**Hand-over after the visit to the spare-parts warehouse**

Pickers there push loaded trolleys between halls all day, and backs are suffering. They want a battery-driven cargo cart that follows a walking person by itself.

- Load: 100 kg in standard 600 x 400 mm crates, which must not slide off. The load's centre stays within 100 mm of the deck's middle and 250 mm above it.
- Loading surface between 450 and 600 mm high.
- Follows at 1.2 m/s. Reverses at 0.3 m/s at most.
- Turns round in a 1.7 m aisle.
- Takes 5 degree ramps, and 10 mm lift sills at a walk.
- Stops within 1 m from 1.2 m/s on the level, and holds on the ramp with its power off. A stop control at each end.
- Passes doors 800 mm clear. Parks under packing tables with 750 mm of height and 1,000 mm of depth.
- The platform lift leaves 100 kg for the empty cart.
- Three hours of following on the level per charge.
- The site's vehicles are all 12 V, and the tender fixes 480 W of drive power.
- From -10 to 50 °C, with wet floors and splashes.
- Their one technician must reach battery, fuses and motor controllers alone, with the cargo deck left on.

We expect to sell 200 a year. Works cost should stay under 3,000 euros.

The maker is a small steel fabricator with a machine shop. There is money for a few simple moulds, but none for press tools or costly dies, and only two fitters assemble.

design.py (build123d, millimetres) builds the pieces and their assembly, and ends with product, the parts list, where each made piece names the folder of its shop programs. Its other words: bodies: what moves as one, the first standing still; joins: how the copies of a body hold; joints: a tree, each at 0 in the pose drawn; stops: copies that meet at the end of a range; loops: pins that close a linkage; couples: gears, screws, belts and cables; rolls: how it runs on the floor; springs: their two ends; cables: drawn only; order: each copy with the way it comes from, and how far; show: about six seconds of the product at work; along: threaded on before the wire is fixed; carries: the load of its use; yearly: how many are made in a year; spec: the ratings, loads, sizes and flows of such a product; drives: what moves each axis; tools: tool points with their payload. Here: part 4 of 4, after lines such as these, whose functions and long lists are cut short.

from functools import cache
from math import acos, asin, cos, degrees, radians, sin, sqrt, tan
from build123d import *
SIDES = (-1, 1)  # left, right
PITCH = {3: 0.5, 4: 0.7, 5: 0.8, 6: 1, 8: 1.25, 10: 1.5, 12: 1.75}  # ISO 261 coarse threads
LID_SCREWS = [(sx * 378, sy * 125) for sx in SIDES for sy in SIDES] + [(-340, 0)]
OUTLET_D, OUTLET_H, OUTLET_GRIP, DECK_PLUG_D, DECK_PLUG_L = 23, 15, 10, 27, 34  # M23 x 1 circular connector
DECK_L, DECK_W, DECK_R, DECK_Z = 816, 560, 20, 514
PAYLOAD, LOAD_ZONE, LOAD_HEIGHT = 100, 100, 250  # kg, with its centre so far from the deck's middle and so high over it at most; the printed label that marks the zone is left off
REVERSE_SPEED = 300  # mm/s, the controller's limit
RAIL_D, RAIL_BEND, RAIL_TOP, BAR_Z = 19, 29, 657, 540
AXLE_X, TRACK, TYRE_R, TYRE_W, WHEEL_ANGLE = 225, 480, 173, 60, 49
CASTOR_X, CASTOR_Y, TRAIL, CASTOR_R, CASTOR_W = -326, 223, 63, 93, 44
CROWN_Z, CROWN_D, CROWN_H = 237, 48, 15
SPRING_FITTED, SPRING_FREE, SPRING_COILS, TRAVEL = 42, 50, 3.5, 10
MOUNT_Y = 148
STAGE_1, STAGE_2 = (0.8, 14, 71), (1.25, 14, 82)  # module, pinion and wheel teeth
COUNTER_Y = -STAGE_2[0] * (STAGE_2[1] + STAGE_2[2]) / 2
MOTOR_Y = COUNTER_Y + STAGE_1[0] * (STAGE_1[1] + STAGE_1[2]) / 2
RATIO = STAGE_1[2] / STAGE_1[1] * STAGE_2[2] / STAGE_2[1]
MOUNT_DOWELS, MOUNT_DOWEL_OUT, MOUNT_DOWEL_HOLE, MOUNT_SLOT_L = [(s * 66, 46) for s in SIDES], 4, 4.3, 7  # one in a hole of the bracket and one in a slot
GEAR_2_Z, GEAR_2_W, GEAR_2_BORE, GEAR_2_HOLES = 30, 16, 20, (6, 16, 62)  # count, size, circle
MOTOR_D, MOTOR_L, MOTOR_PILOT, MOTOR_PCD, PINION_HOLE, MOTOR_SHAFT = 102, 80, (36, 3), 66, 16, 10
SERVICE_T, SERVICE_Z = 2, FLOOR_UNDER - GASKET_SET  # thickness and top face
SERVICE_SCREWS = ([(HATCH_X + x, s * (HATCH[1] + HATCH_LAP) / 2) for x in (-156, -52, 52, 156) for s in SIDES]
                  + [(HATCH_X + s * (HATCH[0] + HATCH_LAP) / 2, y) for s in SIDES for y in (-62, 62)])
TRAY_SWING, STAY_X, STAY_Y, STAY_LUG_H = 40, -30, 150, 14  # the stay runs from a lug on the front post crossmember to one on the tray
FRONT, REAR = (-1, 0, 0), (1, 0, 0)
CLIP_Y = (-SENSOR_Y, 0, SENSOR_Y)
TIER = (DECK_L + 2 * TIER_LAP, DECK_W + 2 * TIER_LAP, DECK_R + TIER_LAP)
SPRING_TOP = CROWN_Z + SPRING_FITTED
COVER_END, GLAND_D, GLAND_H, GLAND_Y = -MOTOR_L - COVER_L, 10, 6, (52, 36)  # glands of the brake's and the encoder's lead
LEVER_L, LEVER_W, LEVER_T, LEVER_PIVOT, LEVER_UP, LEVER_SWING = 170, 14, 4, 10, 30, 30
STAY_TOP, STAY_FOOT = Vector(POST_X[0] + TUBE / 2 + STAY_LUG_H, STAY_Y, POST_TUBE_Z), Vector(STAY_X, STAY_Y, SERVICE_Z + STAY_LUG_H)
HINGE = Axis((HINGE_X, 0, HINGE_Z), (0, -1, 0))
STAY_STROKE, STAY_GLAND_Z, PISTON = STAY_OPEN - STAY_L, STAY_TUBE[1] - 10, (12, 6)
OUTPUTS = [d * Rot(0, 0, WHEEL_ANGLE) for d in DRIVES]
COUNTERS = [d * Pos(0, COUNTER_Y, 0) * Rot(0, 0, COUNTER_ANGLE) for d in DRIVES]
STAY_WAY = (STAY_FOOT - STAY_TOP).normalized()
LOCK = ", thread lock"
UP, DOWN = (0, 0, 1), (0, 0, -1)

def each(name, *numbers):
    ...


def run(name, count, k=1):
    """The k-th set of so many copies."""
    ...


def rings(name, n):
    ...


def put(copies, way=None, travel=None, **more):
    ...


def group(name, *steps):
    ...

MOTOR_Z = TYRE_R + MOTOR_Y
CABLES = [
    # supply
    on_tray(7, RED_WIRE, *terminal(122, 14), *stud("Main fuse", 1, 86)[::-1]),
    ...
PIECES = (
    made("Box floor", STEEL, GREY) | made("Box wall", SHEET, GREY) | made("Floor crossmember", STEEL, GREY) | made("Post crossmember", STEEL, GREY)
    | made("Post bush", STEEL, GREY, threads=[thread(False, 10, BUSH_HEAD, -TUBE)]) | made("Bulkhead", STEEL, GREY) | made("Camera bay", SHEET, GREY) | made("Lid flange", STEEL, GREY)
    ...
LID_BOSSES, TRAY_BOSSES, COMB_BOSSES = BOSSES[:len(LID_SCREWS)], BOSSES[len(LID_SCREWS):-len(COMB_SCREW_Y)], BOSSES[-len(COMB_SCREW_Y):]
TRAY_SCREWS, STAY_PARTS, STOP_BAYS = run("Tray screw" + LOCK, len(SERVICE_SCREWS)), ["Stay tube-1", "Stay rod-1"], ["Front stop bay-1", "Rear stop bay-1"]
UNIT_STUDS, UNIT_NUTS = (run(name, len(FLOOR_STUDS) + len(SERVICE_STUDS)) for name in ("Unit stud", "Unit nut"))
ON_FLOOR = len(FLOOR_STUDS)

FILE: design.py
# MIG fillet and stitch welds; the box's seams and the bosses are welded all round. Cut edges are deburred and the seams that show ground flush before the powder coat.
# One jig holds the floor at its height in the wall, and the castor housings on mandrels. The feet are welded to their hoops while screwed to a jig cut like the deck plate.
# The two deck studs are set by capacitor discharge, which leaves the top face unmarked.
WELDS = [
    ("Box wall-1", ["Box floor-1", "Bulkhead-1", "Camera bay-1", "Lid flange-1", *run("Floor crossmember", 2), *run("Post crossmember", 2), *run("Castor housing", 2), *run("Sensor weld nut", 2)]),
    ("Box floor-1", ["Bulkhead-1", *run("Floor crossmember", 2), *run("Drive bracket", 2), *run("Floor lug", 2), *TRAY_BOSSES, *COMB_BOSSES]),
    ("Lid flange-1", ["Camera bay-1", *run("Post crossmember", 2), *LID_BOSSES]),
    ("Post crossmember-1", ["Stay lug-1"]),
    ("Lid-1", run("Lid rib", 2)),
    ("Service tray-1", ["Battery tray-1", *run("Tray lug", 2), "Stay lug-2", "Loom bridge-1"]),
    ("Deck skirt-1", ["Skirt flange-1", *run("Deck beam", 2), *run("Outrigger", 6), *each("Deck tie", 1, 5)]),
    *[(bay, ["Deck skirt-1", "Skirt flange-1", tie]) for bay, tie in zip(STOP_BAYS, each("Deck tie", 1, 5))],
    ("Deck plate-1", ["Deck rim-1"]), *[(c, ["Deck plate-1"]) for c in run("Deck stud", 2)],
    *[(f"Corner plate-{k}", [f"Outrigger-{n}"]) for k, n in zip((1, 2, 3, 4), (1, 2, 5, 6))],
]
JOINS = [["Box floor-1", c, "press"] for c in UNIT_STUDS[:ON_FLOOR]] + [["Service tray-1", c, "press"] for c in UNIT_STUDS[ON_FLOOR:] + run("Strap stud", 2) + run("Standoff", 12)]
JOINS += [[f"Deck tie-{k + 1}", c, "snap"] for k in (1, 2) for c in run("Cable clip", len(CLIP_Y), k)]
JOINS += [["Camera bay-1", c, "press"] for c in run("Camera nut", 2)] + [["Deck plate-1", c, "press"] for c in run("Deck plug", 4)]
JOINS += [["Battery pad-1", "Battery tray-1", "glue"], ["Lid gasket-1", "Lid flange-1", "glue"], ["Tray gasket-1", "Service tray-1", "glue"], ["Aerial grommet-1", "Lid-1", "snap"]]
JOINS += [["Loom bridge-1", c, "press"] for c in run("Loom nut", 4)] + [[c, "Box wall-1", "glue"] for c in run("Wall clip", 4)]
JOINS += [[clip, pin, "snap"] for clip, pin in zip(run("Pin clip", 4), run("Hinge pin", 4))]
JOINS += [[f"Stop cover-{k}", c, "press"] for k in (1, 2) for c in run("Cover nut", 2, k)] + [[c, "Deck plate-1", "snap"] for c in run("Stop grommet", 2)]
BODIES, JOINTS, STOPS, COUPLES, SPRINGS, DRIVE_LIST, DRIVE_ORDER, CASTOR_ORDER, HOOP_ORDER = {"frame": []}, [], [], [], [], [], [], [], []

for k, s, side in zip((1, 2), SIDES, ("left", "right")):
    n = lambda *names: [f"{name}-{k}" for name in names]
    a, b = 2 * k - 1, 2 * k
    out, inward, swivel = (0, s, 0), (0, -s, 0), (CASTOR_X, s * CASTOR_Y)
    motor = n("Motor stator", "Motor rotor", "Brake", "Brake disc", "Encoder", "Brake cover", "Brake lever")
    WELDS += [(f"Post crossmember-{k}", run("Post bush", 2, k)), (f"Deck beam-{k}", run("Deck tie", 5) + each("Outrigger", k, k + 2, k + 4) + each("Corner plate", k, k + 2) + each("Deck bush", k, k + 2)),
              (f"Rail hoop-{k}", n("Rail bar") + run("Rail foot", 2, k)), (f"Guard hoop-{k}", n("Guard bar", "Guard mesh") + run("Guard foot", 2, k)), (f"Guard bar-{k}", n("Guard mesh"))]
    # the bump ring is stretched on, not pressed
    JOINS += [[*pair, "press"] for pair in (
        n("Counter gear", "Countershaft"), n("Output gear", "Output shaft"), n("Tail bearing inner ring", "Output shaft"), n("Wheel bearing inner ring", "Output shaft"), n("Shaft seal", "Gear case"),
        n("Housing cap", "Castor housing"), n("Swivel sleeve", "Castor housing"), n("Castor stem", "Castor fork"), n("Bump ring", "Castor stem"),
        *[[f"{part}-{j}", *n(seat)] for j in (a, b) for part, seat in (("Counter bearing inner ring", "Countershaft"), ("Case dowel", "Gear plate"), ("Drive dowel", "Gear plate"),
                                                                      ("Guide bush", "Swivel sleeve"), ("Castor bearing outer ring", "Castor centre"))])]
    # the drive tyre is stretched on warm, over polyurethane adhesive: 40 N m shear the bond with 0.01 MPa
    JOINS += [[*n("Castor tyre", "Castor centre"), "overmould"], [*n("Drive tyre", "Rim"), "glue"],
              [*n("Floor grommet"), "Box floor-1", "snap"], [*n("Grommet"), "Bulkhead-1", "snap"]]
    BODIES |= {
        f"{side} wheel": n("Output shaft", "Gear key", "Output gear", "Support ring", "Tail bearing inner ring", "Wheel bearing inner ring", "Hub key", "Wheel hub", "Shaft washer", "Shaft nut",
                           "Rim", "Drive tyre", "Hub cap") + run("Wheel screw" + LOCK, 4, k),
        f"{side} countershaft": n("Countershaft", "Counter key", "Counter gear") + run("Counter bearing inner ring", 2, k),
        f"{side} rotor": n("Motor rotor", "Brake disc"),
        f"{side} swivel": n("Thrust bearing race", "Castor spring"),
        f"{side} brake lever": n("Brake lever"),
        f"{side} fork": n("Castor fork", "Castor stem", "Bump ring", "Stop washer", "Stop screw" + LOCK, "Stem screw" + LOCK, "Bearing spacer", "Axle bolt", "Axle nut")
        + run("Axle bush", 2, k) + run("Castor bearing inner ring", 2, k),
        f"{side} castor wheel": n("Castor centre", "Castor tyre") + run("Castor bearing outer ring", 2, k),
    }
    JOINTS += [{"name": f"{side} {name}", "type": "hinge", "on": "frame", "moves": f"{side} {name}", "at": [AXLE_X, s * y, TYRE_R + z], "axis": [0, -1, 0]}
               for name, y, z in (("wheel", TRACK / 2, 0), ("countershaft", MOUNT_Y + GEAR_2_Z, COUNTER_Y), ("rotor", MOUNT_Y - MOTOR_L / 2, MOTOR_Y))]
    # The spring holds the empty cart on the top stop. The rated load takes 4 to 5.5 of the 10 mm to the bump ring; at 2.5 kN the ring gives 3 more, and the stop screw is still 4 under the cap.
    # The greased bushes (friction 0.08) take 15 % of the lift on a level floor and half of it at a 20 mm sill, and their 0.5 N m damps flutter.
    JOINTS += [{"name": f"{side} swivel", "type": "hinge", "on": "frame", "moves": f"{side} swivel", "at": [*swivel, SPRING_TOP], "axis": [0, 0, 1]},
               {"name": f"{side} spring", "type": "slide", "on": f"{side} swivel", "moves": f"{side} fork", "at": [*swivel, SPRING_TOP], "axis": [0, 0, 1], "range": [0, TRAVEL], "holds_by": "load"},
               {"name": f"{side} castor wheel", "type": "hinge", "on": f"{side} fork", "moves": f"{side} castor wheel", "at": [CASTOR_X + TRAIL, s * CASTOR_Y, CASTOR_R], "axis": [0, -1, 0]}]
    JOINTS += [{"name": f"{side} brake lever", "type": "hinge", "on": "frame", "moves": f"{side} brake lever", "at": [AXLE_X, s * (MOUNT_Y + COVER_END), MOTOR_Z], "axis": [0, 1, 0],
                "range": [0, LEVER_SWING], "holds_by": n("Brake lever", "Brake cover")}]
    STOPS += [{"joint": f"{side} brake lever", "at": at, "between": n("Brake lever", "Brake cover")} for at in (0, LEVER_SWING)]
    STOPS += [{"joint": f"{side} spring", "at": 0, "between": n("Stop washer", "Swivel sleeve")}, {"joint": f"{side} spring", "at": TRAVEL, "between": n("Bump ring", "Swivel sleeve")}]
    COUPLES += [{"follows": f"{side} countershaft", "drive": f"{side} wheel", "ratio": -STAGE_2[2] / STAGE_2[1], "between": n("Countershaft", "Output gear")},
                {"follows": f"{side} rotor", "drive": f"{side} countershaft", "ratio": -STAGE_1[2] / STAGE_1[1], "between": n("Motor rotor", "Counter gear")}]
    SPRINGS += [{"copy": f"Castor spring-{k}", "from": [f"{side} swivel", [*swivel, SPRING_TOP]], "to": [f"{side} fork", [*swivel, CROWN_Z]]}]
    # 0.8 N m at 20 A and 1.44 N m at 36 A, through 29.7 to 1 at 94 %; 2400 rpm is 1.46 m/s; the loaded cart asks 16 N m of each on 5 degrees
    # The brake holds 30 N m and stops the loaded cart at 1.9 m/s2. With the load in its zone the castors would lift at 2.6 in reverse. On the level the reverse speed limit keeps a misplaced load safe too:
    # with 100 kg against the rear guard the cart has 8 J at that speed and rears less than 1 degree in a stop; 20 J would turn it over
    DRIVE_LIST += [{"joint": f"{side} wheel", "by": n("Motor stator", "Motor rotor"), "rated": round(0.8 * RATIO * 0.94), "peak": round(1.44 * RATIO * 0.94), "speed": round(2400 * 6 / RATIO), "brake": True}]
    counter_x, output_x = ([round(v, 4) for v in Plane(p[k - 1]).x_dir] for p in (COUNTERS, OUTPUTS))
    DRIVE_ORDER += [
        group(f"{side} countershaft", put(n("Countershaft")), put(n("Counter key"), counter_x, 10), put(n("Counter gear"), inward, 25), put(rings("Counter", a), inward, 12), put(rings("Counter", b), out, 12)),
        group(f"{side} output", put(n("Output shaft")), put(n("Gear key"), output_x, 10), put(n("Output gear"), out, 95), put(n("Support ring"), out, 80), put(rings("Wheel", k), out, 75),
              put(rings("Tail", k), inward, 12), put(n("Hub key"), output_x, 10)),
        group(f"{side} gears", put(f"@{side} countershaft"), put(f"@{side} output", UP, 30)),
        # the two shafts go in together, meshed, with all their bearings on; brushes are changed through their caps, and a drive is exchanged whole on its four screws
        group(f"{side} drive", put(n("Gear plate")), put(run("Case dowel", 2, k), out, 12), put(run("Drive dowel", 2, k), inward, 12), put(motor, inward, 35), put(run("Motor screw" + LOCK, 4, k), out, 30),
              put(f"@{side} gears", out, 55), put(n("Gear case"), out, 110), put(run("Case screw" + LOCK, 6, k), out, 60), put(n("Shaft seal"), out, 60),
              put(n("Wheel hub"), out, 62), put(n("Shaft washer"), out, 25), put(n("Shaft nut"), out, 22)),
        put(f"@{side} drive", path=[[0, s * (MOUNT_DOWEL_OUT + 1), 0], [0, 0, -140]]), put(run("Drive screw" + LOCK, 4, k), inward, 28),
        # the tyre is levered over the rim's flange and not slid on
        group(f"{side} wheel", put(n("Rim")), put(n("Drive tyre"), out, 70)),
        put(f"@{side} wheel", out, 70), put(n("Hub cap"), out, 15), put(run("Wheel screw" + LOCK, 4, k), out, 40),
        group(f"{side} sink", put(n("Heat sink")), put(n("Braking resistor"), UP, 10), put(run("Resistor screw" + LOCK, 4, k), UP, 35), put(n("Thermostat"), UP, 35)),
        put(f"@{side} sink", DOWN, 40), put(run("Sink screw" + LOCK, 4, k), UP, 30),
    ]
    CASTOR_ORDER += [
        group(f"{side} sleeve", put(n("Swivel sleeve")), put(each("Guide bush", a), DOWN, 15), put(each("Guide bush", b), UP, 15), put(n("Thrust bearing", "Thrust bearing race"), DOWN, 35)),
        put(f"@{side} sleeve", DOWN, 75),
        # the tyre is cured round the centre and not slid on
        group(f"{side} castor wheel", put(n("Castor centre")), put(n("Castor tyre"), (0, -1, 0), 50), put(rings("Castor", a), (0, 1, 0), 12), put(n("Bearing spacer"), (0, -1, 0), 40), put(rings("Castor", b), (0, -1, 0), 12),
              put(each("Axle bush", a), (0, 1, 0), 8), put(each("Axle bush", b), (0, -1, 0), 8)),
        group(f"{side} fork", put(n("Castor fork")), put(n("Castor stem"), UP, 30), put(n("Stem screw" + LOCK), DOWN, 30), put(n("Bump ring"), UP, 105), put(n("Castor spring"), UP, 105),
              put(f"@{side} castor wheel", DOWN, 130), put(n("Axle bolt"), (0, -1, 0), 85), put(n("Axle nut"), (0, 1, 0), 15)),
        put(f"@{side} fork", DOWN, 105), put(n("Stop washer"), UP, 25), put(n("Stop screw" + LOCK), UP, 38), put(n("Housing cap"), UP, 12),
    ]
    HOOP_ORDER += [
        group(f"{side} rail", put(n("Rail hoop")), put(n("Rail bar"), DOWN, 40), put(run("Rail foot", 2, k), DOWN, 10)), put(f"@{side} rail", UP, 20),
        group(f"guard {k}", put(n("Guard hoop")), put(n("Guard bar"), DOWN, 40), put(n("Guard mesh"), (s, 0, 0), 20), put(run("Guard foot", 2, k), DOWN, 10)), put(f"@guard {k}", UP, 20),
    ]

# The tray's twelve screws come out first. The stay lets its 9 kg down in about 5 s and then holds them with 110 N, with the grip 10 mm off the ground.
# Each loop is 163 mm long between its combs, and the open tray asks 138.
UNSCREWED = 360 * 8 / PITCH[5]
BODIES |= {"tray": [f"{name}-1" for name in ("Service tray", "Battery tray", "Loom bridge", "Tray gasket", "Control board", "Main fuse", "Branch fuses", "Battery pad", "Battery", "Battery strap")]
           + [c for name, count in (("Tray lug", 2), ("Strap stud", 2), ("Strap nut", 2), ("Standoff", 12), ("Driver board", 2), ("Board screw" + LOCK, 12), ("Loom nut", 4), ("Loom comb", 2), ("Loom screw" + LOCK, 4))
              for c in run(name, count)] + UNIT_STUDS[ON_FLOOR:] + UNIT_NUTS[ON_FLOOR:] + ["Stay lug-2", "Hinge pin-4", "Pin clip-4"],
           "stay": STAY_PARTS[:1], "stay rod": STAY_PARTS[1:], **{f"tray screw {k}": [c] for k, c in enumerate(TRAY_SCREWS, 1)}}
SCREW_JOINTS = [{"name": f"tray screw {k}", "type": "screw", "on": "frame", "moves": f"tray screw {k}", "at": [*at, SERVICE_Z], "axis": list(DOWN), "pitch": PITCH[5], "range": [0, UNSCREWED], "comes_out": True}
                for k, at in enumerate(SERVICE_SCREWS, 1)]
TRAY_HINGE = {"at": list(HINGE.position), "axis": list(HINGE.direction)}
JOINTS += [{"name": "tray", "type": "hinge", "on": "frame", "moves": "tray", **TRAY_HINGE, "range": [0, TRAY_SWING], "after": {j["name"]: UNSCREWED for j in SCREW_JOINTS}, "holds_by": [TRAY_SCREWS[0], "Service tray-1"]},
           {"name": "stay", "type": "hinge", "on": "frame", "moves": "stay", "at": list(STAY_TOP), "axis": [0, 1, 0]},
           {"name": "stay rod", "type": "slide", "on": "stay", "moves": "stay rod", "at": list(STAY_TOP), "axis": list(STAY_WAY), "range": [0, STAY_STROKE]}, *SCREW_JOINTS]
STOPS += [{"joint": "tray", "at": TRAY_SWING, "between": STAY_PARTS[::-1]}]

# Each weldment is finished and coated before anything is screwed to it, and the leads go in with the split grommets round them; neither is a step here
ORDER = [
    put("Box floor-1"), put(UNIT_STUDS[:ON_FLOOR], DOWN, 15), put(TRAY_BOSSES, DOWN, 20), put(COMB_BOSSES, UP, 20), put(run("Floor lug", 2), DOWN, 20), put(run("Drive bracket", 2), DOWN, 20),
    group("wall", put("Box wall-1"), put(run("Sensor weld nut", 2), REAR, 15)), put("@wall", UP, 60), put(run("Floor crossmember", 2), UP, 115),
    put("Bulkhead-1", UP, 115), *[group(f"crossmember {k}", put(f"Post crossmember-{k}"), put(run("Post bush", 2, k), UP, 30)) for k in (1, 2)], put(["@crossmember 1"], UP, 35), put(["@crossmember 2"], UP, 35),
    put("Stay lug-1", REAR, 10),
    group("camera bay", put("Camera bay-1"), put(run("Camera nut", 2), REAR, 10)), put("@camera bay", UP, 45),
    put("Lid flange-1", UP, 15), put(LID_BOSSES, UP, 20), *[put(f"Castor housing-{k}", (0, s, 0), 20) for k, s in zip((1, 2), SIDES)], put(run("Grommet", 2), REAR, 15),
    # the tray is hung and screwed up while the box is open, so that its leads are laid and plugged from above
    group("bridge", put("Loom bridge-1"), put(run("Loom nut", 4), DOWN, 10)),
    group("service tray", put("Service tray-1"), put(["Battery tray-1", "Stay lug-2"], UP, 20), put("@bridge", UP, 20), put(run("Tray lug", 2), DOWN, 20), put(UNIT_STUDS[ON_FLOOR:] + run("Strap stud", 2) + run("Standoff", 12), DOWN, 15),
          put("Tray gasket-1", path=[[0, 0, 2], [-22, 0, 0], [0, 0, 50]]), put(["Control board-1", *run("Driver board", 2)], UP, 20), put(run("Board screw" + LOCK, 12), UP, 15), put(["Main fuse-1", "Branch fuses-1"], UP, 20),
          put(UNIT_NUTS[ON_FLOOR:], UP, 40), put("Battery pad-1", UP, 30), put("Battery-1", UP, 85), put("Battery strap-1", UP, 105), put(run("Strap nut", 2), UP, 105),
          put("Loom comb-1", UP, 20), put("Loom comb-2", UP, 20), put(run("Loom screw" + LOCK, 4), UP, 45)),
    put("@service tray", path=[[-20, 0, 0], [0, 0, -70]], turn={**TRAY_HINGE, "angle": TRAY_SWING}), *[put(f"Hinge pin-{k}", (0, s, 0), 12) for k, s in zip((1, 2), SIDES)], put(run("Pin clip", 2), DOWN, 15),
    put(TRAY_SCREWS, DOWN, 15), put(STAY_PARTS, UP, 110), put(run("Hinge pin", 2, 2), (0, 1, 0), 12), put("Pin clip-3", DOWN, 15), put("Pin clip-4", UP, 15),
    *DRIVE_ORDER, put(run("Floor grommet", 2), UP, 15), *CASTOR_ORDER,
    put(run("Infrared sensor", 2), FRONT, 45), put("Camera-1", FRONT, 35), put(run("Camera screw" + LOCK, 2), FRONT, 40),
    put("Loom comb-3", UP, 105), put("Loom comb-4", UP, 90), put(run("Loom screw" + LOCK, 4, 2), UP, 110), *[put(run("Wall clip", 2, k), path=[[0, -20 * s, 0], [0, 0, 80]]) for k, s in zip((1, 2), SIDES)],
    put([f"{name}-1" for name in ("Vision computer", "Radio receiver", "Contactor", "Negative bar")], UP, 115),
    put(UNIT_NUTS[:ON_FLOOR], UP, 115), put("Charge socket-1", REAR, 45), put("Panel nut-3", FRONT, 40), put("Main switch-1", path=[[-55, 0, 0], [0, 0, 90]]), put("Panel nut-4", REAR, 32),
    put("Lid gasket-1", UP, 10),
    group("lid", put("Lid-1"), put(run("Lid rib", 2), DOWN, 10), put("Aerial grommet-1", UP, 10), put("Duct seal-1", UP, 10), put("Cable duct-1", UP, 20), put("Duct nut-1", DOWN, 15), put("Deck socket-1", UP, 15)),
    put("@lid", UP, 30), put(run("Lid screw" + LOCK, len(LID_SCREWS)), UP, 15), put(run("Front post", 2) + run("Rear post", 2), UP, 25),
    group("deck frame", put("Deck beam-1"), put(run("Deck tie", 5), UP, 30), put("Deck beam-2", UP, 30), put(run("Outrigger", 6), UP, 30), put(run("Corner plate", 4), UP, 15),
          put(run("Deck bush", 4), DOWN, 15), put("Deck skirt-1", DOWN, 30), put(STOP_BAYS, DOWN, 60),
          put("Skirt flange-1", DOWN, 10), put(run("Infrared sensor", 2, 2), FRONT, 45), put(run("Sensor nut", 2), REAR, 42),
          put("Battery gauge-1", REAR, 45), put("Panel nut-2", FRONT, 40),
          put(run("Cable clip", 2 * len(CLIP_Y)), DOWN, 60)),
    put("@deck frame", UP, 70),
    group("deck top", put("Deck plate-1"), put("Deck rim-1", DOWN, 15), put(run("Deck stud", 2), DOWN, 15)), put("@deck top", UP, 25), put(run("Deck nut", 2), DOWN, 80),
    put(run("Stop grommet", 2), UP, 10), *HOOP_ORDER, put(run("Foot screw" + LOCK, 24), UP, 160),
    # each stop button goes into its guard from outside, and its cover on from the deck's side
    *[step for k, outside, inside, nut_k in ((1, FRONT, REAR, 1), (2, REAR, FRONT, 5)) for step in (
        put(f"Emergency stop button-{k}", outside, 45), put(f"Panel nut-{nut_k}", inside, 40),
        group(f"stop cover {k}", put(f"Stop cover-{k}"), put(run("Cover nut", 2, k), inside, 10)), put(f"@stop cover {k}", inside, 45), put(run("Cover screw" + LOCK, 2, k), outside, 15))],
    put(run("Deck washer", 4), UP, 30), put(run("Deck screw" + LOCK, 4), UP, 55), put(run("Deck plug", 4), UP, 10),
    put("Deck lead plug-1", path=[[0, 0, OUTLET_GRIP + 1], [0, -62, 0], [0, 0, -55], [0, -150, 0]]),
]

product = {
    "name": "Auto following cargo cart",
    "yearly": 200,
    "pieces": PIECES,
    "bodies": BODIES,
    "joins": [[first, other, "weld"] for first, others in WELDS for other in others] + JOINS,
    "joints": JOINTS,
    "stops": STOPS,
    "loops": [{"between": ["stay rod", "tray"], "at": list(STAY_FOOT), "axis": [0, 1, 0]}],
    "couples": COUPLES,
    "springs": SPRINGS,
    "drives": DRIVE_LIST,
    "rolls": {"along": [-1, 0, 0], "wheels": [["left wheel", "Drive tyre-1"], ["right wheel", "Drive tyre-2"], ["left castor wheel", "Castor tyre-1"], ["right castor wheel", "Castor tyre-2"]]},
    "tools": [{"on": "Deck plate-1", "at": [0, 0, DECK_Z], "payload_kg": PAYLOAD}],
    "carries": [{"on": ["Deck plate-1"], "newtons": 1000}],
    "cables": CABLES,
    "order": ORDER,
    "show": [
        {"move": {"roll": 600}, "seconds": 1.5},
        {"move": {"left spring": TRAVEL, "right spring": TRAVEL}, "seconds": 0.3},
        {"move": {"left spring": 0, "right spring": 0}, "seconds": 0.3},
        {"move": {"left swivel": 180, "right swivel": -180}, "seconds": 1},
        {"move": {"roll": 0}, "seconds": 600 / REVERSE_SPEED, "steady": True},
        {"move": {"left swivel": 90, "right swivel": -90}, "seconds": 0.5},
        {"move": {"left wheel": -120, "right wheel": 120}, "seconds": 1},
        {"move": {"left swivel": 0, "right swivel": 0}, "seconds": 0.5},
    ],
    "spec": {"grams": 74000, "size": [None, TIER[1], RAIL_TOP + RAIL_D / 2], "volts": 12, "watts": 480, "celsius": [-10, 50],
             "load_zone": LOAD_ZONE, "load_height": LOAD_HEIGHT, "reverse_speed": REVERSE_SPEED},
}
